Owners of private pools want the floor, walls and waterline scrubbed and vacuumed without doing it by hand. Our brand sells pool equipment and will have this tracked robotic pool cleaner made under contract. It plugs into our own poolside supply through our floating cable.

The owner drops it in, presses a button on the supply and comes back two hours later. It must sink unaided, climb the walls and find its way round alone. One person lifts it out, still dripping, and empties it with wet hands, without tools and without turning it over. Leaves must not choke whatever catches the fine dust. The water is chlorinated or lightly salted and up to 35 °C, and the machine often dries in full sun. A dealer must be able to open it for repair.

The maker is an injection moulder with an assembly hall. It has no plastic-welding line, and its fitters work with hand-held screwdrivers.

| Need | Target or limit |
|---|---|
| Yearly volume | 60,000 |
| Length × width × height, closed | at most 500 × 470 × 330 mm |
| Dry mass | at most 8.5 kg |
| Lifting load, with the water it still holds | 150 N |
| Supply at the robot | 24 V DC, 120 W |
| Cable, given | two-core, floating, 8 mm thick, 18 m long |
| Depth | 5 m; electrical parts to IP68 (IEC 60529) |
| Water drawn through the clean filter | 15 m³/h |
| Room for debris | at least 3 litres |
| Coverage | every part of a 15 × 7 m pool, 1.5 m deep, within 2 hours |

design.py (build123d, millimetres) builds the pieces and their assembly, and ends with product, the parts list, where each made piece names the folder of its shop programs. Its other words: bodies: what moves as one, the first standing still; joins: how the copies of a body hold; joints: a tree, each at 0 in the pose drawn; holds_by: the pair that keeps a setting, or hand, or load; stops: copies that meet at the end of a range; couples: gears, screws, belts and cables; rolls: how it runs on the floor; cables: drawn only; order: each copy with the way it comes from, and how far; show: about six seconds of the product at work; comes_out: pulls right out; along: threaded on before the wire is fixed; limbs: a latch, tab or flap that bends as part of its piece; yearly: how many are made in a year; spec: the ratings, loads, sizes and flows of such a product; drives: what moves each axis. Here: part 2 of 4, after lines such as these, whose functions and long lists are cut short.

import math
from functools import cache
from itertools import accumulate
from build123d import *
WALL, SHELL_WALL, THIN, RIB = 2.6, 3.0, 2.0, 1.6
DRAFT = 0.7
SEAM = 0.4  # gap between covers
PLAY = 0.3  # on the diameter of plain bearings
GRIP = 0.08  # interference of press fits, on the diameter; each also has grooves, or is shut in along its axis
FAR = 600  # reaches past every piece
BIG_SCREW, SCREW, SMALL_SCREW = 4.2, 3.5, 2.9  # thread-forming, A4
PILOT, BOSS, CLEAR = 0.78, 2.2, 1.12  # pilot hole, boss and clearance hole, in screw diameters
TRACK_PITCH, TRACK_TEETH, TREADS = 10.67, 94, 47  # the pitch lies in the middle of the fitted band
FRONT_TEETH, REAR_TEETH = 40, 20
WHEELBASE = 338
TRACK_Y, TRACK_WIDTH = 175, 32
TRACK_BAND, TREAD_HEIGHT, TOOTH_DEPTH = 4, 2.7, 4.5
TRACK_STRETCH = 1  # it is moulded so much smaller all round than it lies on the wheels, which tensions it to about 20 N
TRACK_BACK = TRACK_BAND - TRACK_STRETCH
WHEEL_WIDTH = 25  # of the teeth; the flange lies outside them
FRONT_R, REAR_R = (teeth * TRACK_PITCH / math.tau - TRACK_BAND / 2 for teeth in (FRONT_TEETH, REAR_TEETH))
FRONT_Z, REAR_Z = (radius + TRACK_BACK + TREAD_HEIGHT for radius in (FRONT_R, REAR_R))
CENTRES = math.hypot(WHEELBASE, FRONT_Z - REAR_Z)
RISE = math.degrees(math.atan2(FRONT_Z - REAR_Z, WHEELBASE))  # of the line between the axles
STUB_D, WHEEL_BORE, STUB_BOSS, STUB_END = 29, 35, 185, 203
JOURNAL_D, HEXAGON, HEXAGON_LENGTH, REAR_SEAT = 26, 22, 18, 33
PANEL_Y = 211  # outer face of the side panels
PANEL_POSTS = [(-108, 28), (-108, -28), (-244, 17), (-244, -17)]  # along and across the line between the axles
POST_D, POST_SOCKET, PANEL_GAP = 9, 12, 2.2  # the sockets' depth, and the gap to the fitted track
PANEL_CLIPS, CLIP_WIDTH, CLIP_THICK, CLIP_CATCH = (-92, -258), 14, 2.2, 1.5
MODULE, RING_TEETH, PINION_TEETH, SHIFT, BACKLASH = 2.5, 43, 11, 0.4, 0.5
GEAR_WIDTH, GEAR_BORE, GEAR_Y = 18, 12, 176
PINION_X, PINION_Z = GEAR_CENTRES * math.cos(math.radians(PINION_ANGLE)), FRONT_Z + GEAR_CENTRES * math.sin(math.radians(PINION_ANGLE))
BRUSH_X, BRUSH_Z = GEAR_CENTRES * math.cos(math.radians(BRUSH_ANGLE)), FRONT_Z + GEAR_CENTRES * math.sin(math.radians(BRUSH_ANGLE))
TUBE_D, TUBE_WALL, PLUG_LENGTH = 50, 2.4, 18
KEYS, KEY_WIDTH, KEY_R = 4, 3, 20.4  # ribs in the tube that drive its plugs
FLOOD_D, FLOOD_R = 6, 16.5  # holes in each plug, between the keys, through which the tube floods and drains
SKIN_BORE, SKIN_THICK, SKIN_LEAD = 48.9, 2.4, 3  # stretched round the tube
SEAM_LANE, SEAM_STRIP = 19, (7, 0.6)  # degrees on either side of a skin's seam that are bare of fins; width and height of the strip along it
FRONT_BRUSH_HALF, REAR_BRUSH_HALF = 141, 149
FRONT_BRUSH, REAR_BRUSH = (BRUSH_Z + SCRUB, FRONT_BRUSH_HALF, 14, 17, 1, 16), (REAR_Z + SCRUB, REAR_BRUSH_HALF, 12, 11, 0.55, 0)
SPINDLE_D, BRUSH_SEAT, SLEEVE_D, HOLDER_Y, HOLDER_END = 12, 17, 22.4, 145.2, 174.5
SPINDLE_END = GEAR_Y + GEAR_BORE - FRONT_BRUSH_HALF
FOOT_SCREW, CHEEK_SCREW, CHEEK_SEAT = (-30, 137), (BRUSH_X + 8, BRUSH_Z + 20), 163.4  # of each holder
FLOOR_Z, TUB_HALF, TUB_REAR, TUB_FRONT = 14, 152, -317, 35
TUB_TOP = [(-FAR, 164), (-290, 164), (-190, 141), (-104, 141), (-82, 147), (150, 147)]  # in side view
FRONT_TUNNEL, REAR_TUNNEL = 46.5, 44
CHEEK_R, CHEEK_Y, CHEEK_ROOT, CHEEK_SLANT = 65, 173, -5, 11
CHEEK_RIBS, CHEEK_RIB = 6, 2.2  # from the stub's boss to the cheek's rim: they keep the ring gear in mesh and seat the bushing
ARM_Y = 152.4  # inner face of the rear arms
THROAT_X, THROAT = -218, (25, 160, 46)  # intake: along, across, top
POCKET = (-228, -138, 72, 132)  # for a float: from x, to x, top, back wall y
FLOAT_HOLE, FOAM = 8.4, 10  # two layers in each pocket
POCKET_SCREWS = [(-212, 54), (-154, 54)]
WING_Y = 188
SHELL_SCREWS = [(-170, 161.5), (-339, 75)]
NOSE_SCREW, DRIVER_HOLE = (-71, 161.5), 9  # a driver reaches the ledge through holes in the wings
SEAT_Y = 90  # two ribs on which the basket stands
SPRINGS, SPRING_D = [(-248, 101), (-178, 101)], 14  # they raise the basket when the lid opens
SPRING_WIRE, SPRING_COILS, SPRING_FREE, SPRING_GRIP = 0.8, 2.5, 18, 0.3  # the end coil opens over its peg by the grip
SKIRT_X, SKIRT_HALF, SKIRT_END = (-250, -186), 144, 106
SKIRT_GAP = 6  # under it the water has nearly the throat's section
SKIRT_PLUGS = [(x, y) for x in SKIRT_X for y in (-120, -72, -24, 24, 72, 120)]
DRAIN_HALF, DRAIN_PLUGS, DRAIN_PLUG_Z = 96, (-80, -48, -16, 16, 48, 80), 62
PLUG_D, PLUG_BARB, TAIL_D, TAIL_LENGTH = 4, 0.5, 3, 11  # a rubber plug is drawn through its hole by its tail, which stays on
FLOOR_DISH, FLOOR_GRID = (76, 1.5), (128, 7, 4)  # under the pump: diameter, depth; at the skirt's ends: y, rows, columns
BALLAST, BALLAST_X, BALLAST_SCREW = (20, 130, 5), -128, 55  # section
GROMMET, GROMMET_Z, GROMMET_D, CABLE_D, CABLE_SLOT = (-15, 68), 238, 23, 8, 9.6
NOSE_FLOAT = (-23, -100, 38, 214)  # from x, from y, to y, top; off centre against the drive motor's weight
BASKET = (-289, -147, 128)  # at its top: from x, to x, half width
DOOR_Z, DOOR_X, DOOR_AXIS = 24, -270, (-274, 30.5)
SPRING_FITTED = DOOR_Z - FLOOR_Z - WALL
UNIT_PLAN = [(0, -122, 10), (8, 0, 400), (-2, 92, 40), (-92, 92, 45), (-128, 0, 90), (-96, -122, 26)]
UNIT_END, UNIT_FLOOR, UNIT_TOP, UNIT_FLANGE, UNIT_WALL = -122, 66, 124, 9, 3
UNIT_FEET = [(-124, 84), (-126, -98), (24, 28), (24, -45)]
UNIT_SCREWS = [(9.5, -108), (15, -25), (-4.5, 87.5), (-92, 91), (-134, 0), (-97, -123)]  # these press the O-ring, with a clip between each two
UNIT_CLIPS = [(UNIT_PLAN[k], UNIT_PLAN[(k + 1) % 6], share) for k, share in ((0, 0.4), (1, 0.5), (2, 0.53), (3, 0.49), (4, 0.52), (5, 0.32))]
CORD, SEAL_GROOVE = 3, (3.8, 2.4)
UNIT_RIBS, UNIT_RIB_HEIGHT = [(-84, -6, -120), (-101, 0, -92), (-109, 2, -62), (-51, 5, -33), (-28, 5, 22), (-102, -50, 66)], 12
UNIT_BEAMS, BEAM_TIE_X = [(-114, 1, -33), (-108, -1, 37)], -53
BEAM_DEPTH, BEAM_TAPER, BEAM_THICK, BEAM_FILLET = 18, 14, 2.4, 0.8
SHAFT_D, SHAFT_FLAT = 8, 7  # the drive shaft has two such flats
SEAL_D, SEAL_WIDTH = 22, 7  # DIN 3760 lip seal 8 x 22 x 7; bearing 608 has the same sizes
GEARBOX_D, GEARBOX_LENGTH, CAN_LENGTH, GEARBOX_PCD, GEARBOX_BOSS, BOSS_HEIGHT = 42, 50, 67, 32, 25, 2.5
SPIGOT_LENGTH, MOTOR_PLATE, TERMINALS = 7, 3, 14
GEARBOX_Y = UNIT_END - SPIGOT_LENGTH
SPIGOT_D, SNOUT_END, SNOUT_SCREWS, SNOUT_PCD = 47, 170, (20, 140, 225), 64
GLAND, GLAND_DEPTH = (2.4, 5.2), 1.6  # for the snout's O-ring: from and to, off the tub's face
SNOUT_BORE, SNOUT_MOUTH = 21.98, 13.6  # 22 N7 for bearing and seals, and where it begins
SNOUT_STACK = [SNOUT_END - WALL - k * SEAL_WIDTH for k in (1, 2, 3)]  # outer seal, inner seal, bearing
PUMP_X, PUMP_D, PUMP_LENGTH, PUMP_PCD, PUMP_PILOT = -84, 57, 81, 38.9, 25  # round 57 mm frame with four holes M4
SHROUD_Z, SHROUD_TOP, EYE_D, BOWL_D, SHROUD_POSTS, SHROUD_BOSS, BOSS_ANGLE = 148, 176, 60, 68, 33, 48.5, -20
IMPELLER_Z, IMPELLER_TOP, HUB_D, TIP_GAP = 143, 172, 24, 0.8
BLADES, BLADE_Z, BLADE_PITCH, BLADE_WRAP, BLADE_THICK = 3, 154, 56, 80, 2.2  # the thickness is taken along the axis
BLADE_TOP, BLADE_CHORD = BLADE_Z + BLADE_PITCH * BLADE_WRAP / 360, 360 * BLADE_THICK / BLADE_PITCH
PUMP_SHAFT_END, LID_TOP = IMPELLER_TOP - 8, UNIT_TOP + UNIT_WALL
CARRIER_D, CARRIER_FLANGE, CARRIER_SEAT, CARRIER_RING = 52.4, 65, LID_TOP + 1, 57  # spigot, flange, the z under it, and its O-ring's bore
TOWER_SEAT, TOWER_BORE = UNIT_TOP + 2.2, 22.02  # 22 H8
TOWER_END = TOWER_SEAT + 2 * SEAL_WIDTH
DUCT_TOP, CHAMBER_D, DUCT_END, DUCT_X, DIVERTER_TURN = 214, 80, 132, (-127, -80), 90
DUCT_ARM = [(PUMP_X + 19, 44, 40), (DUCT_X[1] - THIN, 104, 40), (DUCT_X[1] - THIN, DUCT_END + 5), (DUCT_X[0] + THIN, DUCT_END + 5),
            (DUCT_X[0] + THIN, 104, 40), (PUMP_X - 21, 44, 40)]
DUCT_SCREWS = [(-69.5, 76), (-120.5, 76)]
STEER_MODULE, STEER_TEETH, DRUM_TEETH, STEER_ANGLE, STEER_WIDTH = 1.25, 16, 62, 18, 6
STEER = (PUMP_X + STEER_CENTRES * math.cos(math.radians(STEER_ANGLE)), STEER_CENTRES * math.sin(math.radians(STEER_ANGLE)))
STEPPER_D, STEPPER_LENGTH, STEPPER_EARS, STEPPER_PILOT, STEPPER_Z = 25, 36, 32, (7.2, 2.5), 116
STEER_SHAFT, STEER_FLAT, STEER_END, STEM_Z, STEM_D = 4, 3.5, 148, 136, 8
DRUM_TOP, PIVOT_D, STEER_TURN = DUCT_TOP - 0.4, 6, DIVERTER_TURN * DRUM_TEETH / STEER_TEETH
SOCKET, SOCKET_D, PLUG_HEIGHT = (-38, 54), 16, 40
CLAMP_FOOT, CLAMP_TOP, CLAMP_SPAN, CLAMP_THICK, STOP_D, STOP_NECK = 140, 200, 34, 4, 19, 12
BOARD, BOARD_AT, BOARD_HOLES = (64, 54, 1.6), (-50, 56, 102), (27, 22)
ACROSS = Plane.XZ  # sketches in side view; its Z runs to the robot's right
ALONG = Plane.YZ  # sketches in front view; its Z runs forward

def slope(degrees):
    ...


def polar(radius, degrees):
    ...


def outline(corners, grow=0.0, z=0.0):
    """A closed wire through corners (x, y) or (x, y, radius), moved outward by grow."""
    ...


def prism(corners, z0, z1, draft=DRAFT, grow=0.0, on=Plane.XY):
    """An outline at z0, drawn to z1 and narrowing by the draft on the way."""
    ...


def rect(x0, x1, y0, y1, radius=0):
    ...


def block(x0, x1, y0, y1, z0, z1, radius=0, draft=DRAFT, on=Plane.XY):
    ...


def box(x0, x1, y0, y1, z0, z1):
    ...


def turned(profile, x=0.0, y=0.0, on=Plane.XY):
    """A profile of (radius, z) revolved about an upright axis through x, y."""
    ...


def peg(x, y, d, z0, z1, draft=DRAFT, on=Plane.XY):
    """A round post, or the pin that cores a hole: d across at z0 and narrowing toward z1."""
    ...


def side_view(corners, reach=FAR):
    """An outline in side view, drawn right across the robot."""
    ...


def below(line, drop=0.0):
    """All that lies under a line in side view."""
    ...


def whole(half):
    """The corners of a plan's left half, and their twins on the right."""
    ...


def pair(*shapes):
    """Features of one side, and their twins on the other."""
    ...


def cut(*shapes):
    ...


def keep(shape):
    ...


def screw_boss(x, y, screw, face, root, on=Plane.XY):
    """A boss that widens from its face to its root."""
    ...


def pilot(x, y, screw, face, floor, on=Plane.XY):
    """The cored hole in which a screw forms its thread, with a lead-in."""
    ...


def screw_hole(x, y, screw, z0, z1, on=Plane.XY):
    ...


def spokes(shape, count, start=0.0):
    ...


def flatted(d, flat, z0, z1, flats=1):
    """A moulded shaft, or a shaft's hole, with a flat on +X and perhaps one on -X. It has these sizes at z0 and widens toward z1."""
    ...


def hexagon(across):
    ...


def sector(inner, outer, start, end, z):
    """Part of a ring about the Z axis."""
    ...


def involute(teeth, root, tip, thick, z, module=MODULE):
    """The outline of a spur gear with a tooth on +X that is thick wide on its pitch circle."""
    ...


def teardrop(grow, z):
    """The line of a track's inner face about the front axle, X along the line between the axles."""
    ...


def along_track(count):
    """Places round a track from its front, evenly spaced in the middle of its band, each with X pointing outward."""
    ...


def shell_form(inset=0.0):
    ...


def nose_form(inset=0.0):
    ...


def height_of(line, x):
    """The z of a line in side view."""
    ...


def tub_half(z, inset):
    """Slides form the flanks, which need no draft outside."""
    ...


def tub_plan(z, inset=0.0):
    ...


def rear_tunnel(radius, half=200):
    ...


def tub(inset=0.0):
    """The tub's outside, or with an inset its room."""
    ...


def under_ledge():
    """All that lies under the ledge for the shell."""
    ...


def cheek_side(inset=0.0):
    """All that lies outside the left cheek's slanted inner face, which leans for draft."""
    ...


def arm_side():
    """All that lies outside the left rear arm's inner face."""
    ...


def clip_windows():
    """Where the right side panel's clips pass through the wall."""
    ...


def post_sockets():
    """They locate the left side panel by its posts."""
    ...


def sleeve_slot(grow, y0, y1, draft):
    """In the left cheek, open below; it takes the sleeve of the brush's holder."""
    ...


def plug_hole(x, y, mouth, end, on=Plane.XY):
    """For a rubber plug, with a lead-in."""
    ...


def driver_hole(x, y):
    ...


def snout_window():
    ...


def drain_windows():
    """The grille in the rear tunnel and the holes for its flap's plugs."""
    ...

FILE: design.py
def flank():
    """What stands on the tub's left side: ribs, gussets, the panel's sockets, the wheel's cheek with its stub axle, the wing and the rear arm."""
    def disc(radius, foot, y, draft):
        return peg(0, FRONT_Z, 2 * radius, -140, -y, draft, ACROSS) & block(-90, 90, foot, 200, -140, -y, 0, min(draft, 0), ACROSS)

    arm = [(-268, FLOOR_Z + 3), (-268, 74), (-300, 74, 30), (-WHEELBASE - 22, REAR_Z + 20, 20), (-WHEELBASE - 22, REAR_Z - 21, 20)]
    ribs = Compound([block(x - 1.3, x + 1.3, 76, 170, -TUB_HALF - 2.2, -110, 0, -0.5, ACROSS) for x in range(-315, -175, 7)])
    screw_x = SHELL_SCREWS[0][0]  # the gussets beside it carry the robot by its handle
    top = height_of(TUB_TOP, screw_x) - 1
    gusset = prism([(TUB_HALF - 1, top - 19), (TUB_HALF + 15, top - 1), (TUB_HALF + 15, top), (TUB_HALF - 1, top)], -FAR, 0, 0, on=ALONG)
    with BuildPart() as side:
        add([gusset & block(x - 1.1, x + 1.1, 100, 150, -150, -170, on=ACROSS) for x in (screw_x - 7, screw_x + 7)])
        add(disc(CHEEK_R, FLOOR_Z, CHEEK_Y, 0.5) & cheek_side())
        cut(disc(CHEEK_R - WALL - 0.7, FLOOR_Z + WALL + 0.3, 180, -0.5) & cheek_side(WALL))
        collar = sleeve_slot(THIN + 0.3, 150, CHEEK_Y - 1.5, 0.55) & disc(CHEEK_R - 1, FLOOR_Z + 1, 180, 0)
        add([collar & cheek_side(1), screw_boss(*CHEEK_SCREW, SCREW + 0.6, -CHEEK_SEAT, -150, ACROSS) & cheek_side(1), *post_sockets()])
        add([(peg(0, FRONT_Z, STUB_D, -STUB_END, -150, -0.5, ACROSS) - peg(0, FRONT_Z, STUB_D - 4.4, -STUB_END - 1, -150, 0.5, ACROSS))
             & cheek_side(1), screw_boss(0, FRONT_Z, BIG_SCREW, -STUB_BOSS, -150, ACROSS) & cheek_side(1)])
        cheek_rib = block(3, CHEEK_R - 1, -CHEEK_RIB / 2, CHEEK_RIB / 2, -150, 3 - TRACK_Y, 0, 0.5, ACROSS)
        add([Pos(0, 0, FRONT_Z) * Rot(0, 360 * k / CHEEK_RIBS, 0) * cheek_rib & cheek_side(1) for k in range(CHEEK_RIBS)])
        cut(pilot(0, FRONT_Z, BIG_SCREW, -STUB_BOSS, -156.5, ACROSS),
            *[block(-1.7, 1.7, FRONT_Z + z - 3, FRONT_Z + z + 3, 5 - STUB_END, -STUB_END - 1, 0, -0.5, ACROSS) for z in (-13, 13)])
        add(prism([(POCKET[1] + 6, TUB_HALF - 1), (-34, TUB_HALF - 1), (-56, WING_Y, 14), (POCKET[1] + 7, WING_Y, 4)], FLOOR_Z, FLOOR_Z + 4, 0)
            & prism([(140, 0), (140, FLOOR_Z + 2.9), (190, FLOOR_Z + 2), (190, 0)], -200, 0, 0, on=ALONG)
            - peg(0, FRONT_Z, 2 * CHEEK_R - 3, -140, -200, 0, ACROSS))
        add((ribs & prism(whole([(0, TUB_HALF + 2.2), (TUB_REAR - 3, TUB_HALF + 2.2, 48)]), 70, 170, 0)) & below(TUB_TOP, 1))
        add(prism(arm, -ARM_Y + 1, 2 - TRACK_Y, on=ACROSS) & arm_side())
        cut(prism(arm, -ARM_Y - 3.1, -180, -DRAFT, -2.9, ACROSS) - peg(-WHEELBASE, REAR_Z, REAR_SEAT + 6, -ARM_Y, -181, DRAFT, ACROSS))
        add(block(-283, -267.4, TUB_HALF - 3, ARM_Y + 2.4, 73.9, FLOOR_Z + 3.1))
        cut(prism(arm, -ARM_Y - 1, -180, -DRAFT, -2.94, ACROSS) & block(-280, 0, 0, 99, -ARM_Y - 1, -180, 0, -DRAFT, ACROSS))
        cut(peg(-WHEELBASE, REAR_Z, REAR_SEAT, -ARM_Y, -180, -0.55, ACROSS),
            block(-400, -WHEELBASE, REAR_Z - JOURNAL_D / 2 - 0.3, REAR_Z + JOURNAL_D / 2 + 0.3, -ARM_Y + 1, -180, 0, -0.5, ACROSS),
            sleeve_slot(-0.08, 152, 180, -0.5), screw_hole(*CHEEK_SCREW, SCREW, -152, -180, ACROSS))
    return side.part


def make_chassis():
    """Grey tub with intake throat, brush tunnels, float pockets and the motor unit's posts. Its ledge carries shell and nose and shuts the hull."""
    floor, roof = FLOOR_Z + WALL, BRUSH_Z + FRONT_TUNNEL
    length, width, throat_top = THROAT
    throat = rect(THROAT_X - length / 2, THROAT_X + length / 2, -width / 2, width / 2, 3)
    x0, x1, pocket_top, back = POCKET
    top = height_of(TUB_TOP, TUB_FRONT)
    front = tub_plan(top - 1)
    middle = front.param_at_point((front.bounding_box().max.X, 0, top - 1))
    combs = [point for k in range(25) if (point := front @ ((middle + 7 * (k + 0.5) / front.length) % 1)).X > 8]
    dish, sunk = FLOOR_DISH
    grid_y, rows, columns = FLOOR_GRID
    with BuildPart() as chassis:
        add(tub() & below(TUB_TOP))
        ledge, rear = below(TUB_TOP) - under_ledge(), box(-FAR, -95, -FAR, FAR, 0, FAR)
        add([ledge & rear & shell_form(SHELL_WALL + SEAM), (ledge - rear) & nose_form(WALL + SEAM)])
        add(pair(flank(), *[peg(point.X, point.Y, 3.4, top, roof) for point in combs]))
        cut(tub(WALL) - pair(block(x0 - WALL - 0.7, x1 + WALL + 0.7, back - WALL - 0.5, 160, FLOOR_Z, pocket_top + WALL, 3)))
        cut(*pair(block(x0, x1, floor, pocket_top, back, 160, 2, -DRAFT, ACROSS)
                  - [screw_boss(x, z, SCREW, TUB_HALF, back - 1, ACROSS) for x, z in POCKET_SCREWS]))

        # floor: dish, grids, throat, basket seats, spring pegs, bosses, posts and the drain's ribs
        add(peg(PUMP_X, 0, dish, FLOOR_Z, FLOOR_Z - sunk, 60))
        cut(peg(PUMP_X, 0, dish - 1.5, floor, floor - sunk, 60))
        with BuildSketch(Plane.XY.offset(FLOOR_Z)):
            with Locations((THROAT_X, grid_y), (THROAT_X, -grid_y)), GridLocations(7.5, 7.5, rows, columns):
                Rectangle(5.5, 5.5)
        extrude(amount=0.8, mode=Mode.SUBTRACT)
        seats = [(x, y, FLOOR_Z if x < 0 else roof - 1) for x, y in UNIT_FEET]
        drain_rib = side_view([(-285, floor - 1), (-287.5, 56, 30), (-319, 92), (-319, floor - 1)]) & tub(1)
        add([prism(throat, floor - 1, throat_top, grow=THIN + 0.4), *[peg(x, y, 12, UNIT_TOP - 5, foot + 2, -DRAFT) for x, y, foot in seats],
             *[drain_rib & block(-330, -280, y - 1.25, y + 1.25, floor - 1, 95, draft=0.5) for y in (-65, -39, 39, 65)],
             *pair(block(DOOR_X + 4, BASKET[1] - 12, SEAT_Y - 1, SEAT_Y + 1, floor - 1, DOOR_Z),
                   screw_boss(BALLAST_X, BALLAST_SCREW, BIG_SCREW, floor + 11, floor - 1),
                   *[peg(x, y, SPRING_D - 2 * SPRING_WIRE + SPRING_GRIP, floor - 1, floor + 2, 0) - peg(x, y, SPRING_D - 6, floor, floor + 4, 0)
                     for x, y in SPRINGS],
                   screw_boss(*FOOT_SCREW, SCREW, floor + 11, floor - 1))])

        # holes
        cut(prism(throat, FLOOR_Z - 1, throat_top + 1), snout_window(), *drain_windows(),
            *[plug_hole(x, y, FLOOR_Z, floor + 3) for x, y in SKIRT_PLUGS],
            *[hole for x, y, foot in seats
              for hole in (peg(x, y, 8, UNIT_TOP - 22, foot - 3, -DRAFT), pilot(x, y, BIG_SCREW, UNIT_TOP - 5, UNIT_TOP - 20))],
            *pair(*clip_windows(), pilot(*FOOT_SCREW, SCREW, FLOOR_Z, floor + 9.5),
                  pilot(BALLAST_X, BALLAST_SCREW, BIG_SCREW, floor + 11, floor - 0.5),
                  *[pilot(x, z, SCREW, TUB_HALF, back, ACROSS) for x, z in POCKET_SCREWS], screw_hole(*NOSE_SCREW, SCREW, top - 4, top),
                  driver_hole(*NOSE_SCREW),
                  *[screw_hole(x, y, BIG_SCREW, height_of(TUB_TOP, x) - 4, 170) for x, y in SHELL_SCREWS]))
    return chassis.part


def make_right_bracket():
    """Shuts a float into the chassis; its pierced wing carries on the floor inside the track."""
    x0, x1, top, back = POCKET
    lean = (POCKET_SCREWS[0][1] - FLOOR_Z) * slope(0.5)
    with BuildPart() as bracket:
        add(block(x0 - 3, x1 + 3, -TUB_HALF - WALL - lean, 0, FLOOR_Z, top + 2, draft=0.5) & box(-FAR, 0, -FAR, -TUB_HALF, 0, FAR))
        add(prism([(x1 + 3, -TUB_HALF), (x1 + 3, -WING_Y, 4), (-266, -WING_Y, 16), (-266, -TUB_HALF)], FLOOR_Z, FLOOR_Z + WALL, 0))
        with BuildSketch(Plane.XY.offset(FLOOR_Z)):
            with Locations((-212, -172)), GridLocations(8, 8, 9, 3):
                Rectangle(5.5, 5.5)
        extrude(amount=WALL, mode=Mode.SUBTRACT)
        cut(*[screw_hole(x, z, SCREW, TUB_HALF, TUB_HALF + WALL + 1, ACROSS) for x, z in POCKET_SCREWS],
            driver_hole(*SHELL_SCREWS[0]).mirror(Plane.XZ))
    return bracket.part


def make_left_bracket():
    with BuildPart() as bracket:
        add(make_right_bracket().mirror(Plane.XZ))
    return bracket.part


def make_side_float():
    """Closed-cell foam, hung on the two bosses in its pocket."""
    x0, x1, top, back = POCKET
    low = FLOOR_Z + WALL
    with BuildPart() as foam:
        with BuildSketch():
            RectangleRounded(x1 - x0 - 1, top - low - 1, 3)
            with Locations([(x - (x0 + x1) / 2, z - (low + top) / 2) for x, z in POCKET_SCREWS]):
                Circle(FLOAT_HOLE / 2, mode=Mode.SUBTRACT)
        extrude(amount=FOAM)
    return foam.part


def make_nose_float():
    """Moulded foam, shut in between the nose and the pump's ducts. It leaves the robot about 0.7 kg under water."""
    x0, right, left, top = NOSE_FLOAT
    with BuildPart() as foam:
        add(block(x0, 70, right - 0.5, left + 0.5, height_of(TUB_TOP, TUB_FRONT) + 0.5, top, 4))
        keep(nose_form(WALL + 0.5))
    return foam.part


def make_ballast():
    width, length, height = BALLAST
    with BuildPart() as bar:
        Box(width, length, height, align=(Align.CENTER, Align.CENTER, Align.MIN))
        with Locations((0, BALLAST_SCREW, height), (0, -BALLAST_SCREW, height)):
            Hole(2.4)
    return bar.part


def rubber_plug(start, grip, end):
    """A stem with a barb that catches behind a wall, and a tail that stands out of the hole before the barb meets it."""
    r, tail = PLUG_D / 2, TAIL_D / 2
    return turned([(0, start), (r, start), (r, grip), (r + PLUG_BARB, grip), (r + PLUG_BARB, grip + 0.6), (tail, grip + 2),
                   (tail - 0.15, end), (0, end)])


def make_skirt():
    """Slit rubber fence round the intake."""
    x0, x1 = SKIRT_X
    with BuildPart() as skirt:
        add([box(x - 5, x + 5, -SKIRT_HALF, SKIRT_HALF, FLOOR_Z - THIN, FLOOR_Z) for x in SKIRT_X]
            + pair(box(x0, x1, SKIRT_END - 4, SKIRT_END + 4, FLOOR_Z - THIN, FLOOR_Z)))
        pitch, step = SKIRT_HALF / 6, (x1 - x0) / 3
        add([block(x - 0.9, x + 0.9, k * pitch + 0.6, (k + 1) * pitch - 0.6, FLOOR_Z - 1, SKIRT_GAP, 0, 1) for x in (x0 - 3.5, x1 + 3.5)
             for k in range(-6, 6)])
        add(pair(*[block(x0 + k * step + 0.6, x0 + (k + 1) * step - 0.6, SKIRT_END - 0.9, SKIRT_END + 0.9, FLOOR_Z - 1, SKIRT_GAP, 0, 1)
                   for k in range(3)]))
        add([Pos(x, y) * rubber_plug(FLOOR_Z - 1, FLOOR_Z + WALL, DOOR_Z - 0.4) for x, y in SKIRT_PLUGS])
    return skirt.part


def make_drain_flap():
    """Rubber sheet over the rear grille: suction shuts it, and the water opens it when the robot is lifted out."""
    outer, inner = (math.sqrt(r ** 2 - (DRAIN_PLUG_Z - REAR_Z + lift) ** 2) - WHEELBASE for r, lift in ((REAR_TUNNEL, 0), (REAR_TUNNEL + WALL, -2.7)))
    with BuildPart() as flap:
        add((rear_tunnel(REAR_TUNNEL, DRAIN_HALF) - rear_tunnel(REAR_TUNNEL - THIN)) & box(-FAR, 0, -FAR, FAR, 17, DRAIN_PLUG_Z + 6))
        add([ALONG * (Pos(y, DRAIN_PLUG_Z) * rubber_plug(outer - 2, inner, inner + TAIL_LENGTH)) - rear_tunnel(REAR_TUNNEL - 1)
             for y in DRAIN_PLUGS])
    return flap.part


def make_spring():
    with BuildPart() as spring:
        with BuildSketch():
            Circle(SPRING_D / 2)
            Circle(SPRING_D / 2 - SPRING_WIRE, mode=Mode.SUBTRACT)
        extrude(amount=SPRING_FITTED)
    return spring.part


# Running gear; Z points outward


def make_track():
    tooth = prism([(1, -3.2), (1, 3.2), (-TOOTH_DEPTH, 2.1), (-TOOTH_DEPTH, -2.1)], 0, WHEEL_WIDTH - 0.5, 0)
    crest = TRACK_BACK + TREAD_HEIGHT

    def tread(height, z):
        return outline([(TRACK_BACK - 1, -4.2), (height, -1.5), (height, 1.5), (TRACK_BACK - 1, 4.2)], 0, z)

    rib = Solid.make_loft([tread(TRACK_BACK + 0.5, 0.5), tread(crest, 3), tread(crest, TRACK_WIDTH - 3), tread(TRACK_BACK + 0.5, TRACK_WIDTH - 0.5)],
                          ruled=True)
    with BuildPart() as track:
        extrude(Face(teardrop(TRACK_BACK, 0), [teardrop(-TRACK_STRETCH, 0)]), TRACK_WIDTH, dir=(0, 0, 1))
        add([place * tooth for place in along_track(TRACK_TEETH)] + [place * rib for place in along_track(TREADS)])
    return track.part


def track_gaps(radius, count, start, relief=0.6, half=2.4):
    """The gaps in a wheel that take the track's teeth."""
    floor = radius - TOOTH_DEPTH - relief
    return spokes(prism([(radius + 1, -3.7), (radius + 1, 3.7), (floor, half), (floor, -half)], WHEEL_WIDTH, -1, -0.55), count, start)


def make_front_wheel():
    """Sprocket with a flange, four windows, ribbed spokes and the ring gear."""
    pitch, face = MODULE * RING_TEETH / 2, WHEEL_WIDTH + WALL
    space = MODULE * (math.pi / 2 + 2 * SHIFT * slope(20)) + BACKLASH / 2
    ring = Solid.make_loft([involute(RING_TEETH, pitch - 1.2 + ease, pitch + 3.6 + ease, space + ease * 1.5, z)
                            for ease, z in ((0.25, -1), (-0.15, WHEEL_WIDTH))], ruled=True)
    window = prism([(25, -9, 6), (47, -21, 3), (51, 0, 45), (47, 21, 3), (25, 9, 6)], WHEEL_WIDTH - 1, face + 3, 0)
    with BuildPart() as wheel:
        add(turned([(0, 0), (FRONT_R - 0.25, 0), (FRONT_R, WHEEL_WIDTH), (FRONT_R - 0.6, WHEEL_WIDTH), (FRONT_R - 0.6, face), (0, face)]))
        cut(ring, *track_gaps(FRONT_R, FRONT_TEETH, 0, 2.2, 3.2), *spokes(window, 4, 45))
        add(peg(0, 0, WHEEL_BORE + 5, 0, WHEEL_WIDTH + 1, -DRAFT))
        add([turned([(52.5, face), (52.5, face + 1.5), (54.3, face + 1.5), (54.3, face)]),
             *[rib for angle in (-14, 0, 14) for rib in spokes(block(23.5, 53, -0.8, 0.8, face - 1, face + 1.5, draft=0), 4, angle)]])
        cut(turned([(0, -1), (WHEEL_BORE / 2 + 1.2, -1), (WHEEL_BORE / 2 + 0.3, 0.6), (WHEEL_BORE / 2, face), (0, face)]))
    return wheel.part


def make_wheel_bushing():
    """Flanged bushing; its lug sits in the stub's groove."""
    length, r, bore = STUB_END - TRACK_Y, (WHEEL_BORE - PLAY) / 2, STUB_D / 2 + 0.1
    with BuildPart() as bushing:
        add(turned([(bore + 0.8, -3), (21.5, -3), (21.5, -0.3), (r + 0.3, -0.3), (r, length - 0.5), (r - 0.5, length), (bore, length),
                    (bore + 0.27, -2.4)]))
        add(block(-1.5, 1.5, bore - 2, bore + 1, length - 4.5, length, 0, 0))
    return bushing.part


def make_wheel_disc():
    """Retains wheel and bushing. The screw's head lies in its cup, and its lug in the stub's lower groove keeps the wheel from undoing it."""
    seat = STUB_BOSS - STUB_END
    with BuildPart() as disc:
        add(turned([(2.35, seat), (6.6, seat), (6.9, 0), (22, 0), (22, THIN), (4.9, THIN), (4.6, seat + THIN), (2.35, seat + THIN)]))
        add(block(-1.5, 1.5, 0.1 - STUB_D / 2, 2.1 - STUB_D / 2, 0, -3, 0, 0))
    return disc.part


def make_rear_wheel():
    face, hub = WHEEL_WIDTH + WALL, HEXAGON_LENGTH + WALL
    with BuildPart() as wheel:
        add(turned([(REAR_R - 7, 0), (REAR_R - 0.25, 0), (REAR_R, WHEEL_WIDTH), (REAR_R - 0.6, WHEEL_WIDTH), (REAR_R - 0.6, face), (16.6, face),
                    (16.4, hub), (0, hub),
                    (0, HEXAGON_LENGTH), (18.8, HEXAGON_LENGTH), (19, WHEEL_WIDTH), (REAR_R - 7.25, WHEEL_WIDTH)]))
        cut(*track_gaps(REAR_R, REAR_TEETH, 180))
        add(prism(hexagon(HEXAGON + 5), 0, HEXAGON_LENGTH + 1, -0.5))
        cut(prism(hexagon(HEXAGON + 0.15), HEXAGON_LENGTH, -1, -0.5), screw_hole(0, 0, BIG_SCREW, 0, face))
        cut(*spokes(peg(7.5, 0, 4.4, HEXAGON_LENGTH - 1, face, 0), 6))
    return wheel.part


def tube_plug(flange):
    """The slotted cup that slides into a brush tube, whose end lies on z = 0; the bearings keep it there."""
    r = TUBE_D / 2 - TUBE_WALL - 0.25
    slot = block(KEY_R - 2, r + 1, -KEY_WIDTH / 2 - 0.1, KEY_WIDTH / 2 + 0.1, 0, -PLUG_LENGTH - 1, draft=-DRAFT)
    cup = turned([(0, 0), (r - WALL, 0), (r - WALL + 0.2, -PLUG_LENGTH), (r - 0.8, -PLUG_LENGTH), (r - 0.2, 2 - PLUG_LENGTH), (r, 0),
                  (TUBE_D / 2 + 2, 0), (TUBE_D / 2 + 2, flange), (0, flange)])
    return cup - [*spokes(slot, KEYS), *spokes(peg(FLOOD_R, 0, FLOOD_D, flange, 0), KEYS, 180 / KEYS)]


def make_rear_adaptor():
    """Plug, journal and the cored hexagon for a rear wheel. Its six holes are open to the tube."""
    shoulder = TRACK_Y - REAR_BRUSH_HALF
    end = shoulder + HEXAGON_LENGTH
    with BuildPart() as adaptor:
        add([tube_plug(2.8), peg(0, 0, JOURNAL_D, 1, shoulder, 0.5), prism(hexagon(HEXAGON), end, shoulder - 1, -0.5)])
        cut(peg(0, 0, JOURNAL_D - 5.4, -1, shoulder - WALL), *spokes(peg(7.5, 0, 4.6, end + 1, shoulder - WALL, 0.5), 6),
            pilot(0, 0, BIG_SCREW, end, shoulder))
    return adaptor.part


def make_rear_bushing():
    """Ribbed bushing, pressed into the arm from outside; it then shuts the journal in."""
    length, bore, r = TRACK_Y - 0.4 - ARM_Y, (JOURNAL_D + PLAY) / 2, (REAR_SEAT + GRIP) / 2
    with BuildPart() as bushing:
        add(turned([(bore, 0), (bore + 2.1, 0), (bore + 2.35, length), (bore - 0.22, length)]))
        add([rib & turned([(0, 0), (r - 0.6, 0), (r + 2 * slope(0.55), 2), (r + length * slope(0.55), length), (0, length)])
             for rib in spokes(block(bore + 1, 20, -1.2, 1.2, 0, length, draft=-0.55), 14)])
    return bushing.part


def brush_tube(half):
    with BuildPart() as tube:
        with BuildSketch():
            Circle(TUBE_D / 2)
            Circle(TUBE_D / 2 - TUBE_WALL, mode=Mode.SUBTRACT)
            with PolarLocations(KEY_R, KEYS):
                Rectangle(TUBE_WALL + 1, KEY_WIDTH, align=(Align.MIN, Align.CENTER))
        extrude(amount=half, both=True)
    return tube.part


def make_front_tube():
    return brush_tube(FRONT_BRUSH_HALF)


def make_rear_tube():
    return brush_tube(REAR_BRUSH_HALF)


def brush_stations(radius, half, rows, flaps, middle, sweep):
    """From slit to slit along a skin's fins, with the angle of each row's flap from the seam."""
    pitch, step = 2 * (half - 0.3) / (flaps - 1 + middle), (360 - 2 * SEAM_LANE - sweep) / (rows - 1)
    slits = [-half + 0.3, *[0.3 - half + pitch * run for run in accumulate(middle if k == flaps // 2 else 1 for k in range(flaps))]]
    return [(z0, z1, [SEAM_LANE + row * step + sweep * ((z0 + z1) / 2 / half) ** 2 for row in range(rows)]) for z0, z1 in zip(slits, slits[1:])]


def brush_skin(sizes):
    """A sleeve with rows of slit fins and its seam on +X. It is floated onto its tube with compressed air, and has a lead-in at each end."""
    radius, half, (width, height) = sizes[0], sizes[1] - 0.3, SEAM_STRIP
    bore, root = SKIN_BORE / 2, SKIN_BORE / 2 + SKIN_THICK
    with BuildPart() as brush:
        add(turned([(bore, SKIN_LEAD - half), (bore + 0.8, -half), (root, -half), (root, half), (bore + 0.8, half), (bore, half - SKIN_LEAD)]))
        add(block(-width / 2, width / 2, 8 - half, half - 8, root - 1, root + height, 0, 3, ALONG))
        add([Rot(0, 0, angle) * block(-0.9, 0.9, z0 + 0.5, z1 - 0.5, root - 0.5, radius, 0, 1, ALONG)
             for z0, z1, angles in brush_stations(*sizes) for angle in angles])
    return brush.part


def make_front_skin():
    return brush_skin(FRONT_BRUSH)


def make_rear_skin():
    return brush_skin(REAR_BRUSH)


def make_geared_adaptor():
    """Front brush plug with the long spindle; its flat turns with the brush gear."""
    shoulder = GEAR_Y - FRONT_BRUSH_HALF
    with BuildPart() as adaptor:
        add([tube_plug(2.3), peg(0, 0, SPINDLE_D, 1, shoulder, 0.5), flatted(10, 8.6, SPINDLE_END, shoulder - 1)])
        cut(peg(0, 0, SPINDLE_D - 5.6, -1, shoulder - 3, 0.5), pilot(0, 0, SCREW, SPINDLE_END, shoulder - 3))
    return adaptor.part


def make_idle_adaptor():
    end = HOLDER_END - FRONT_BRUSH_HALF
    with BuildPart() as adaptor:
        add([tube_plug(2.3), peg(0, 0, SPINDLE_D, 1, end, 0.5)])
        cut(peg(0, 0, SPINDLE_D - 5.6, -1, end - 2.5, 0.5))
    return adaptor.part


def make_brush_bushing():
    length, bore, r = HOLDER_END - HOLDER_Y, (SPINDLE_D + PLAY) / 2, (BRUSH_SEAT + GRIP) / 2
    with BuildPart() as bushing:
        add(turned([(bore + 0.5, -1.5), (11, -1.5), (11, 0), (r, 0), (r - (length - 1) * slope(DRAFT), length - 1), (r - 0.6, length),
                    (bore - length * slope(0.55), length), (bore, -1)]))
    return bushing.part


def make_right_holder():
    """Bearing sleeve of the front brush. It lies in the cheek's slot; one screw holds its plate to the cheek, and one its foot under the floor."""
    wall, heel, face, sole = BRUSH_X - FRONT_TUNNEL + 1.2, FOOT_SCREW[0] - 8, HOLDER_Y + WALL, FLOOR_Z - 3
    plate = [(heel, FLOOR_Z), (heel, sole - 3, 2), (wall + 16, sole - 3, 10), (BRUSH_X + 15, BRUSH_Z - 12, 12), (BRUSH_X + 15, BRUSH_Z + 24, 20),
             (BRUSH_X + 2, BRUSH_Z + 41, 3), (BRUSH_X - 18, BRUSH_Z + 38, 3), (wall, BRUSH_Z + 4, 30), (wall, FLOOR_Z)]
    x, z = CHEEK_SCREW
    with BuildPart() as holder:
        add([prism(plate, HOLDER_Y, face, 0, on=ACROSS), peg(BRUSH_X, BRUSH_Z, SLEEVE_D, HOLDER_Y, HOLDER_END, on=ACROSS)])
        add(peg(x, z, BOSS * SCREW + 0.3, HOLDER_Y, CHEEK_SEAT, on=ACROSS) - cheek_side().mirror(Plane.XZ))
        add(block(x - 3.4, x - 1.4, BRUSH_Z + 9, z - 2, HOLDER_Y, face + 7, on=ACROSS))
        # The foot, and a rib that carries it up into the plate
        add([block(heel, wall + 7, sole, FLOOR_Z, HOLDER_Y, 131, 0, 0.55, ACROSS),
             block(wall, wall + WALL, FLOOR_Z - 1, FLOOR_Z + 12, HOLDER_Y, 133, 0, 0.55, ACROSS)
             & prism([(-HOLDER_Y, FLOOR_Z + 11), (-HOLDER_Y, sole), (-133, sole), (-133, FLOOR_Z)], -FAR, 0, 0, on=ALONG)])
        cut(peg(BRUSH_X, BRUSH_Z, BRUSH_SEAT, HOLDER_Y, HOLDER_END, on=ACROSS),
            block(BRUSH_X - 6, BRUSH_X + 1, BRUSH_Z + 16, BRUSH_Z + 32, HOLDER_Y - 1, HOLDER_Y + 4, 1, 0, ACROSS))
        cut(screw_hole(FOOT_SCREW[0], -FOOT_SCREW[1], SCREW, 0, 20), pilot(x, z, SCREW, CHEEK_SEAT - 3.2, HOLDER_Y + 2, ACROSS))
    return holder.part


def make_left_holder():
    with BuildPart() as holder:
        add(make_right_holder().mirror(Plane.XZ))
    return holder.part


def small_gear(bore, flat, flats, screw):
    """Eleven teeth on a blind bore with flats, cored round the screw's head."""
    pitch, depth = MODULE * PINION_TEETH / 2, GEAR_BORE
    thick = MODULE * (math.pi / 2 + 2 * SHIFT * slope(20)) - BACKLASH / 2
    with BuildPart() as gear:
        add(Solid.make_loft([involute(PINION_TEETH, pitch - 2.1 + ease, pitch + 3.1 + ease, thick + 1.6 * ease, z)
                             for ease, z in ((0.12, 0), (-0.14, GEAR_WIDTH))], ruled=True))
        cut(flatted(bore + 0.06, flat + 0.06, depth, -1, flats), screw_hole(0, 0, screw, 0, GEAR_WIDTH),
            peg(0, 0, 18.6, depth + THIN, GEAR_WIDTH + 1, -1))
        cut(turned([(bore / 2 + 2.4, 3), (bore / 2 + 2.2, GEAR_WIDTH), (9.25, GEAR_WIDTH), (9.05, 3)]))
    return gear.part


def make_pinion():
    return small_gear(SHAFT_D, SHAFT_FLAT, 2, 4)


def make_brush_gear():
    return small_gear(10, 8.6, 1, SCREW)


def make_side_panel():
    """Teardrop cover. Four posts locate it in the chassis's sockets, and two clips hold it there. Its outer face lies on z = 0."""
    depth, half = PANEL_Y - TUB_HALF, CLIP_THICK / 2
    outside = ((0, -6), (0.1, -3.4), (2, -2.6), (3.6, -1.5), (9.8, -1), (11.8, 0))
    inside = ((2, -7), (2.1, -5.4), (3.6, -4.8), (5.2, -3.7), (10.3, -3.3), (12.3, -2.4))
    (x0, y0), (x1, y1) = PANEL_POSTS[0], PANEL_POSTS[2]
    with BuildPart() as panel:
        add(Solid.make_loft([teardrop(-PANEL_GAP - inset, z) for inset, z in outside], ruled=True))
        cut(Solid.make_loft([teardrop(-PANEL_GAP - inset, z) for inset, z in inside], ruled=True))
        add([peg(x, y, POST_D, -depth, -2, -0.5) for x, y in PANEL_POSTS])
        add([prism([(x0 + 30, way * (y0 + 2.4) - 0.7), (x0 + 30, way * (y0 + 2.4) + 0.7), (x1 - 50, way * (y1 - 4) + 0.7),
                    (x1 - 50, way * (y1 - 4) - 0.7)], -2, -5.4, 0) for way in (-1, 1)])
        add([box(PANEL_CLIPS[1], PANEL_CLIPS[0], -0.7, 0.7, -2, -5.4), turned([(10.6, -2), (12, -2), (12, -5), (10.6, -5)], -CENTRES)])
        cut(*[peg(x, y, POST_D - 2.2, -depth - 1, -2.4, 0.5) for x, y in PANEL_POSTS])
        for along, way in zip(PANEL_CLIPS, (1, -1)):
            grip, tip = tub_half(FRONT_Z + along * slope(RISE) - CLIP_WIDTH / 2, WALL) - 0.1 - PANEL_Y, half + CLIP_CATCH
            blade = [(tip + 0.15, -2), (tip + 0.05, -7), (half, 0.3 - depth), (half, grip), (tip, grip), (tip, grip - 0.8), (0.9 - half, grip - 7),
                     (0.1 - half, grip - 7), (-half - 0.55, -2)]
            gusset = [(0, -2), (0, -32), (-half - 14, -2)]
            add([Pos(along, 0) * (side_view([(way * x, z) for x, z in profile]) & block(-20, 20, -width / 2, width / 2, end, -2, 0, -0.5))
                 for profile, width, end in ((blade, CLIP_WIDTH, grip - 7), (gusset, 1.4, -32))])
    return panel.part


# Motor unit


def round_pinion(radius, degrees):
    x, z = polar(radius, degrees)
    return PINION_X + x, PINION_Z + z


def clip_seats():
    """Places on the flange's edge, Z up and X outward."""
    for a, b, share in UNIT_CLIPS:
        a, b = Vector(*a[:2]), Vector(*b[:2])
        out = (b - a).normalized().cross(Vector(0, 0, 1))
        yield Plane(a + (b - a) * share + out * UNIT_FLANGE + Vector(0, 0, UNIT_TOP), x_dir=out, z_dir=(0, 0, 1)).location

def unit_form(inset):
    """The tub of the motor unit: bevelled over the brush tunnel, flat where the gearbox sits, with a well for the pump motor."""
    floor, bevel = UNIT_FLOOR + inset - UNIT_WALL + 1, inset * math.sqrt(2)
    body = prism(UNIT_PLAN, UNIT_TOP + bool(inset), floor, grow=-inset) - side_view([(-40, 48 + bevel), (30, 118 + bevel), (30, 48)])
    return body + peg(PUMP_X, 0, PUMP_D + 11 - 2 * inset, floor + 1, UNIT_TOP - PUMP_LENGTH - 8 + inset, 2)


def make_unit_tub():
    """Sealed housing of the three motors and the board."""
    wide, deep = SEAL_GROOVE
    face, r, shoulder = -UNIT_END, SPIGOT_D / 2, SPIGOT_D / 2 + GLAND_DEPTH - 0.15
    with BuildPart() as unit:
        add([unit_form(0), prism(UNIT_PLAN, UNIT_TOP, UNIT_TOP - 4, 0, UNIT_FLANGE)])
        add([prism([(x + 7, y - 7, 6), (x + 7, y + 7, 6), (x - 22, y + 7), (x - 22, y - 7)] if x > 0 else [(x - 7, y - 7, 6), (x + 26, y - 7),
                (x + 26, y + 7), (x - 7, y + 7, 6)], UNIT_TOP - 5, UNIT_TOP - 2, 0) for x, y in UNIT_FEET])
        add([peg(PINION_X, PINION_Z, SPIGOT_D + 9, face - 2.5, face + 0.4, 0, ACROSS),
             turned([(0, face), (shoulder, face), (shoulder, face + GLAND[0]), (r, face + GLAND[0]), (r, face + GLAND[1]),
                     (r - 0.5, face + SPIGOT_LENGTH), (0, face + SPIGOT_LENGTH)], PINION_X, PINION_Z, ACROSS)])
        # These key the motor plate
        add([block(PINION_X + way * (r - 2.1), PINION_X + way * (r - 0.8), PINION_Z - 4, PINION_Z + 4, face + 5, face + SPIGOT_LENGTH + 2.6,
                   on=ACROSS) for way in (-1, 1)])
        # The snout's bosses run back until they are lost in the wall
        add([screw_boss(*round_pinion(SNOUT_PCD / 2, angle), SCREW, face + 10, face - 9, ACROSS) for angle in SNOUT_SCREWS])
        add([shape for x, y in UNIT_SCREWS
             for shape in (screw_boss(x, y, SCREW, UNIT_TOP - 13, UNIT_TOP - 4), peg(x, y, 9, UNIT_TOP - 4, UNIT_TOP, 0))])
        cut(unit_form(UNIT_WALL), *[pilot(x, y, SCREW, UNIT_TOP, UNIT_TOP - 11) for x, y in UNIT_SCREWS])
        cut(prism(UNIT_PLAN, UNIT_TOP + 1, UNIT_TOP - deep, 0, 1 + wide) - prism(UNIT_PLAN, UNIT_TOP + 1, UNIT_TOP - deep, 0, 1))
        cut(motor_way(), *[pilot(*round_pinion(SNOUT_PCD / 2, angle), SCREW, face + 10, face - 1.2, ACROSS) for angle in SNOUT_SCREWS])
        cut(*[screw_hole(x, y, BIG_SCREW, UNIT_TOP - 8, UNIT_TOP) for x, y in UNIT_FEET])
    return unit.part


def motor_way():
    """The bore through which the gear motor slides in."""
    return peg(PINION_X, PINION_Z, GEARBOX_D + 0.3, -UNIT_END - 10, -GEARBOX_Y, -0.55, ACROSS)


def gearbox_holes():
    return [polar(GEARBOX_PCD / 2, 45 + 90 * k) for k in range(4)]


def make_motor_plate():
    """Carries the gearbox; the snout clamps it on the tub's spigot, and two notches take the torque."""
    r = SPIGOT_D / 2
    with BuildPart() as plate:
        with BuildSketch():
            Circle(r - 0.1)
            Circle(GEARBOX_BOSS / 2 + 0.05, mode=Mode.SUBTRACT)
            with Locations(gearbox_holes()):
                Circle(2.2, mode=Mode.SUBTRACT)
            with PolarLocations(r, 2):
                Rectangle(4.6, 8.2, mode=Mode.SUBTRACT)
        extrude(amount=MOTOR_PLATE)
    return plate.part


def pump_holes():
    return [(PUMP_X + x, y) for x, y in (polar(PUMP_PCD / 2, 45 + 90 * k) for k in range(4))]


def clamp_holes():
    return [(GROMMET[0], GROMMET[1] + way * CLAMP_SPAN / 2) for way in (-1, 1)]


def stepper_holes():
    return [(STEER[0] + x, STEER[1] + y) for x, y in (polar(STEPPER_EARS / 2, STEER_ANGLE + way * 90) for way in (-1, 1))]


def shroud_bosses():
    return [(PUMP_X + x, y) for x, y in (polar(SHROUD_BOSS, BOSS_ANGLE + turn) for turn in (0, 180))]


def board_posts():
    return [(BOARD_AT[0] + i * BOARD_HOLES[0], BOARD_AT[1] + j * BOARD_HOLES[1]) for i in (-1, 1) for j in (-1, 1)]


def shroud_posts():
    return [(PUMP_X + i * SHROUD_POSTS, j * SHROUD_POSTS) for i in (-1, 1) for j in (-1, 1)]


def carrier_key(grow, z0, z1):
    """A lug on the lid, in a notch of the seal carrier's flange."""
    return box(PUMP_X - CARRIER_FLANGE / 2 - 2, PUMP_X - CARRIER_FLANGE / 2 + 1 + grow, -2.5 - grow, 2.5 + grow, z0, z1)


def beam_section(at, depth):
    """A rib under the motor lid, with its draft and the fillets at its root."""
    root = BEAM_THICK / 2
    half = [(root + 1, UNIT_TOP + 1), (root + 1, UNIT_TOP), (root, UNIT_TOP, BEAM_FILLET), (root - depth * slope(DRAFT), UNIT_TOP - depth)]
    return [(at + way * c[0], *c[1:]) for way in (1, -1) for c in half[::way]]


def unit_beam(x0, x1, y):
    """A rib across the underside of the motor lid. Its ends taper to the lip."""
    foot = UNIT_TOP - BEAM_DEPTH
    profile = [(x0, UNIT_TOP + 1), (x0, UNIT_TOP - 2), (x0 + BEAM_TAPER, foot, 8), (x1 - BEAM_TAPER, foot, 8), (x1, UNIT_TOP - 2), (x1, UNIT_TOP + 1)]
    return side_view(profile) & prism(beam_section(y, BEAM_DEPTH), -FAR, FAR, 0, on=ALONG)


def make_unit_lid():
    """Carries the seal carrier, the stepper, the board, the cable's socket, and posts for shroud and clamp. A bead holds the clips."""
    pilot_d, pilot_height = STEPPER_PILOT
    gland, ring = pilot_d / 2 + 0.05, CARRIER_RING / 2
    with BuildPart() as lid:
        add([prism(UNIT_PLAN, UNIT_TOP, LID_TOP, 0, UNIT_FLANGE),
             prism(UNIT_PLAN, LID_TOP - 1, LID_TOP + 0.8, 0, UNIT_FLANGE) - prism(UNIT_PLAN, LID_TOP, LID_TOP + 1, 0, UNIT_FLANGE - 2.5)])
        add(prism(UNIT_PLAN, UNIT_TOP + 1, UNIT_TOP - 3, 3, -UNIT_WALL - 1) - prism(UNIT_PLAN, UNIT_TOP, UNIT_TOP - 4, 0, -UNIT_WALL - 3))
        add([peg(PUMP_X, 0, CARRIER_FLANGE + 2, LID_TOP - 1, CARRIER_SEAT - 0.2, 0), carrier_key(0, LID_TOP - 1, CARRIER_SEAT + THIN),
             *[screw_boss(x, y, SCREW, SHROUD_Z, LID_TOP - 1) for x, y in shroud_posts()],
             *[screw_boss(x, y, SCREW, CLAMP_FOOT, LID_TOP - 1) for x, y in clamp_holes()]])
        add([*[screw_boss(x, y, SMALL_SCREW, BOARD_AT[2], UNIT_TOP + 1) for x, y in board_posts()],
             *[screw_boss(x, y, SMALL_SCREW, STEPPER_Z, UNIT_TOP + 1) for x, y in stepper_holes()],
             peg(*STEER, pilot_d + 5, STEPPER_Z, UNIT_TOP + 1, -DRAFT)])
        saddle = peg(PINION_X, PINION_Z, GEARBOX_D + 3, 0, -UNIT_END, 0, ACROSS)  # clears the drive motor
        add([unit_beam(*beam) - saddle for beam in UNIT_BEAMS])
        add(prism(beam_section(BEAM_TIE_X, BEAM_DEPTH - 1), *[-y for x0, x1, y in UNIT_BEAMS], 0, on=ACROSS))
        cut(*[pilot(x, y, SMALL_SCREW, BOARD_AT[2], UNIT_TOP - 1) for x, y in board_posts()],
            *[pilot(x, y, SMALL_SCREW, STEPPER_Z, UNIT_TOP + 0.8) for x, y in stepper_holes()])
        add([block(x0, x1, y - 1.1, y + 1.1, LID_TOP - 1, LID_TOP + UNIT_RIB_HEIGHT) for x0, x1, y in UNIT_RIBS])
        add([peg(x, y, 9, UNIT_TOP, LID_TOP + 0.8, 0) for x, y in UNIT_SCREWS])
        cut(*[pilot(x, y, SCREW, CLAMP_FOOT, LID_TOP + 1) for x, y in clamp_holes()],
            *[pilot(x, y, SCREW, SHROUD_Z, LID_TOP + 1) for x, y in shroud_posts()],
            *[screw_hole(x, y, SCREW, UNIT_TOP, LID_TOP + 1) for x, y in UNIT_SCREWS], peg(*SOCKET, SOCKET_D + 0.2, UNIT_TOP - 1, LID_TOP + 1, 0))
        # The carrier's hole and the groove for its O-ring; the gland for the steering shaft's O-ring, which the stepper's pilot shuts
        cut(peg(PUMP_X, 0, CARRIER_D + 0.2, UNIT_TOP, CARRIER_SEAT, -2),
            turned([(ring - 0.3, CARRIER_SEAT), (ring - 0.3, CARRIER_SEAT - 1.5), (ring + 2.3, CARRIER_SEAT - 1.5), (ring + 2.3, CARRIER_SEAT)],
                   PUMP_X))
        shoulder = STEPPER_Z + pilot_height + 2.7
        cut(turned([(0, STEPPER_Z), (gland + 0.55, STEPPER_Z), (gland, STEPPER_Z + 1.5), (gland, shoulder), (STEER_SHAFT / 2 + 0.15, shoulder),
                    (STEER_SHAFT / 2 + 0.15, LID_TOP), (0, LID_TOP)], *STEER))
    return lid.part


def make_seal_carrier():
    """Stainless cup in the motor lid. The pump motor is screwed to it and sheds its heat through it into the water; its tower holds two lip seals."""
    # Its spigot is a little longer than the lid is thick, so that the screws clamp only metal
    r, flange, bore, top = CARRIER_D / 2, CARRIER_FLANGE / 2, TOWER_BORE / 2, TOWER_END + THIN
    with BuildPart() as carrier:
        add(turned([(PUMP_PILOT / 2 + 0.05, UNIT_TOP), (r - 0.5, UNIT_TOP), (r, UNIT_TOP + 0.5), (r, CARRIER_SEAT), (flange, CARRIER_SEAT),
                    (flange, CARRIER_SEAT + THIN), (r - 2.2, CARRIER_SEAT + THIN), (r - 2.2, LID_TOP, 0.8), (bore + 2.4, LID_TOP, 0.8),
                    (bore + 2.4, top, 1), (5, top), (5, TOWER_END), (bore, TOWER_END, 0.4), (bore, TOWER_SEAT + 1.5), (bore + 0.5, TOWER_SEAT),
                    (PUMP_PILOT / 2 + 0.05, TOWER_SEAT)], PUMP_X))
        cut(carrier_key(0.2, UNIT_TOP, top), *[peg(x, y, 4.2, UNIT_TOP, LID_TOP, 0) for x, y in pump_holes()])
    return carrier.part


def make_cable_clamp():
    """A fork on two hollow legs. The cable's stop snaps into it from behind."""
    seat, half = CLAMP_TOP - CLAMP_THICK, STOP_NECK / 2
    slot = whole([(half + 0.1, half + 0.1), (-half - 0.1, half + 0.1), (-half - 0.6, half - 0.4), (-half - 1.4, half - 0.4), (-11, half + 1.2)])
    with BuildPart() as clamp:
        add(block(-10, 11, -CLAMP_SPAN / 2 - 7, CLAMP_SPAN / 2 + 7, CLAMP_TOP, seat, 6))
        add(pair(peg(0, CLAMP_SPAN / 2, 11.4, CLAMP_FOOT, seat + 1, -DRAFT)))
        cut(prism(slot, seat, CLAMP_TOP, -DRAFT), *pair(peg(0, CLAMP_SPAN / 2, 7.2, CLAMP_FOOT + CLAMP_THICK, CLAMP_TOP, -DRAFT),
                                                       screw_hole(0, CLAMP_SPAN / 2, SCREW, CLAMP_FOOT, seat)))
    return clamp.part


def make_unit_clip():
    """White clip over both flanges; its tooth drops behind the lid's bead."""
    top = UNIT_WALL + 0.8
    profile = [(-6, -4), (0, -4), (0, top), (-2.5, top), (-2.5, top - 0.8), (-3.6, top - 0.8), (-7, top + 0.7), (-7, top + 1.8),
               (2.3, top + 1.8, 1.5), (2.3, -6.2, 1.5), (-7, -6.2), (-7, -4.8)]
    with BuildPart() as clip:
        add(pair(prism(profile, 0, 10, 0.5, on=ACROSS)))
    return clip.part


def make_snout():
    """Shuts the drive end: an O-ring on the tub's spigot, two lip seals and a ball bearing round the shaft. Z runs outward from the tub's face."""
    r, seat, end, gland = SPIGOT_D / 2, SNOUT_BORE / 2, SNOUT_END + UNIT_END, SPIGOT_D / 2 + GLAND_DEPTH
    with BuildPart() as snout:
        add(turned([(r + 3.9, 0.4), (r + 4.1, 10), (r + 4.1, 12.6), (r + 0.3, 12.6), (r + 0.2, 16.2), (14.1, 16.2), (13.6, end - 0.8), (12.8, end),
                    (4.6, end), (4.6, end - WALL),
                    (seat, end - WALL, 0.4), (seat, SNOUT_MOUTH + 2), (seat + 0.6, SNOUT_MOUTH), (r - 2.7, SNOUT_MOUTH), (r - 2.6, 10), (r + 0.1, 10),
                    (r + 0.2, GLAND[1]), (gland, GLAND[1]), (gland, 2.7), (gland + 2.3 * slope(20), 0.4)]))  # the mouth leads the O-ring in
        for angle in SNOUT_SCREWS:
            add(Rot(0, 0, angle) * prism([(r, -5), (SNOUT_PCD / 2 + 5, -5, 4.9), (SNOUT_PCD / 2 + 5, 5, 4.9), (r, 5)], 10, 12.6, 0))
            cut(screw_hole(*polar(SNOUT_PCD / 2, angle), SCREW, 10, 13))
    return snout.part


def make_bearing_spacer():
    """Stands on the gearbox's boss, and keeps bearing and seals home against the water's pressure."""
    r, length = SEAL_D / 2 - 0.2, SNOUT_STACK[2] + GEARBOX_Y - BOSS_HEIGHT - 0.2
    with BuildPart() as spacer:
        add(turned([(r - 1.8, 0), (r, 0), (r - 0.15, length), (r - 1.65, length)]))
    return spacer.part


def make_shroud():
    """Bell mouth, throat and diffuser round the impeller. Four hollow legs hang from its flange, and two posts rise to the ducts."""
    low, high, foot = EYE_D / 2, BOWL_D / 2, math.sqrt(2) * SHROUD_POSTS
    flange, top = SHROUD_TOP - WALL, DUCT_TOP - THIN

    def arm(reach, half):
        return prism([(high, -half - 2), (reach + half, -half, half - 0.5), (reach + half, half, half - 0.5), (high, half + 2)], flange,
                     SHROUD_TOP, 0)

    with BuildPart() as shroud:
        add(turned([(0, SHROUD_Z), (low + 3.2, SHROUD_Z), (low + 3.45, BLADE_TOP + 1), (high + 1.8, flange), (high + 5, flange),
                    (high + 5, SHROUD_TOP), (0, SHROUD_TOP)]))
        add([*spokes(arm(foot, 7), 4, 45), *spokes(arm(SHROUD_BOSS, 5), 2, BOSS_ANGLE)])
        add([*spokes(peg(foot, 0, 11.6, SHROUD_Z, SHROUD_TOP - 1, -DRAFT), 4, 45),
             *spokes(peg(SHROUD_BOSS, 0, BOSS * SCREW, top, SHROUD_TOP - 1, -DRAFT), 2, BOSS_ANGLE)])
        cut(turned([(0, SHROUD_Z), (low + 2.2, SHROUD_Z), (low, SHROUD_Z + 2.2, 3), (low + 0.2, BLADE_TOP + 1), (high, SHROUD_TOP), (0, SHROUD_TOP)]))
        cut(*spokes(peg(foot, 0, 7.4, SHROUD_Z + WALL, SHROUD_TOP, -DRAFT), 4, 45),
            *spokes(screw_hole(foot, 0, SCREW, SHROUD_Z, SHROUD_Z + WALL), 4, 45))
        cut(*spokes(pilot(SHROUD_BOSS, 0, SCREW, top, top - 12), 2, BOSS_ANGLE), *spokes(peg(SHROUD_BOSS, 0, 4.8, flange, top - 14), 2, BOSS_ANGLE))
    return shroud.part


def blade_span(outer, z0, z1):
    """Between a blade's two edges, which end half as thick as the blade."""
    return Solid.extrude(Face(sector(HUB_D / 2 - 1, outer, -BLADE_WRAP - BLADE_CHORD / 2, -BLADE_CHORD / 2, z0)), (0, 0, z1 - z0))


def blade_screw(outer, start, end):
    """A sector, screwed up along the blade's pitch."""
    foot = Face(sector(HUB_D / 2 - 1.5, outer, start, end, BLADE_Z))
    screwed = Solid.extrude_linear_with_rotation(foot, (0, 0, BLADE_Z), (0, 0, BLADE_TOP - BLADE_Z), -BLADE_WRAP)
    return screwed & blade_span(outer + 1, BLADE_Z - 1, BLADE_TOP + 1)


def under_blade(outer):
    return blade_screw(outer, -BLADE_WRAP - BLADE_CHORD, -BLADE_CHORD / 4) + blade_span(outer, BLADE_Z - THIN, BLADE_Z)


def make_impeller():
    """Axial wheel with pitched blades, turning anticlockwise from above: 15 cubic metres an hour against 0.8 m at 3000 rpm and 0.18 N m."""
    root = peg(0, 0, HUB_D + 0.2, BLADE_Z - 1, BLADE_TOP, -DRAFT) & under_blade(HUB_D / 2 + 1)  # the hub's draft runs downward under each blade
    with BuildPart() as impeller:
        add([peg(0, 0, HUB_D, BLADE_Z - 1, IMPELLER_TOP), *spokes(blade_screw(EYE_D / 2 - TIP_GAP, -BLADE_CHORD, 0) + root, BLADES)])
        cut(peg(0, 0, HUB_D - 2 * THIN, BLADE_Z - 1, IMPELLER_TOP - THIN))
        add(peg(0, 0, 13.6, IMPELLER_TOP - 1, IMPELLER_Z))
        cut(flatted(SHAFT_D + 0.06, SHAFT_FLAT + 0.06, PUMP_SHAFT_END, IMPELLER_Z), screw_hole(0, 0, 4, IMPELLER_Z, IMPELLER_TOP),
            peg(0, 0, 9, PUMP_SHAFT_END + 2.5, IMPELLER_TOP + 1, -DRAFT))
    return impeller.part


def duct_span(past=0):
    """All that lies between the manifold's two open ends."""
    return block(-FAR, FAR, -DUCT_END - past, DUCT_END + past, DUCT_TOP + 10, SHROUD_TOP - 40)


def manifold_form(grow, z0, z1, draft):
    """The round chamber and its two arms."""
    return (prism(whole(DUCT_ARM), z0, z1, draft, grow) + peg(PUMP_X, 0, CHAMBER_D + 2 * grow, z0, z1, draft)) & duct_span(grow <= 0)


def pinion_pocket(grow, z0, z1, draft):
    return peg(*STEER, STEER_MODULE * (STEER_TEETH + 2) + 1 + 2 * grow, z0, z1, draft)


def duct_ears(z0, z1):
    """Lugs that lie on the shroud's posts."""
    ear = prism([(CHAMBER_D / 2 - 1, -7), (SHROUD_BOSS + 5, -5, 4.5), (SHROUD_BOSS + 5, 5, 4.5), (CHAMBER_D / 2 - 1, 7)], z0, z1,
                0) - screw_hole(SHROUD_BOSS, 0, SCREW, z0, z1)
    return [Pos(PUMP_X, 0) * lug for lug in spokes(ear, 2, BOSS_ANGLE)]


def make_manifold():
    """Black tray on the shroud: the diverter's chamber, an arm to each side outlet, and a pocket in which the steering pinion runs."""
    floor, pocket = SHROUD_TOP + THIN, DRUM_TOP - STEER_WIDTH - 0.2
    with BuildPart() as tray:
        add([manifold_form(THIN, SHROUD_TOP, DUCT_TOP, -DRAFT), pinion_pocket(THIN, pocket - THIN, DUCT_TOP, -DRAFT)])
        add([*pair(*[screw_boss(x, y, SCREW, DUCT_TOP - 14, DUCT_TOP) for x, y in DUCT_SCREWS]), *duct_ears(DUCT_TOP - THIN, DUCT_TOP)])
        cut(manifold_form(0, floor, DUCT_TOP + 1, -DRAFT), peg(PUMP_X, 0, BOWL_D, SHROUD_TOP - 1, floor + 1, 0),
            pinion_pocket(0, pocket, DUCT_TOP + 1, -DRAFT), peg(*STEER, stem_d(pocket) + PLAY, pocket - THIN, pocket, 0))
        add(block(PUMP_X - BOWL_D / 2 - 3.4, PUMP_X - BOWL_D / 2, -2, 2, floor - 1, floor + 8))  # stops the diverter
        cut(*pair(*[pilot(x, y, SCREW, DUCT_TOP, DUCT_TOP - 12) for x, y in DUCT_SCREWS]))
    return tray.part


def stem_d(z):
    return STEM_D + 2 * (z - STEM_Z) * slope(0.55)
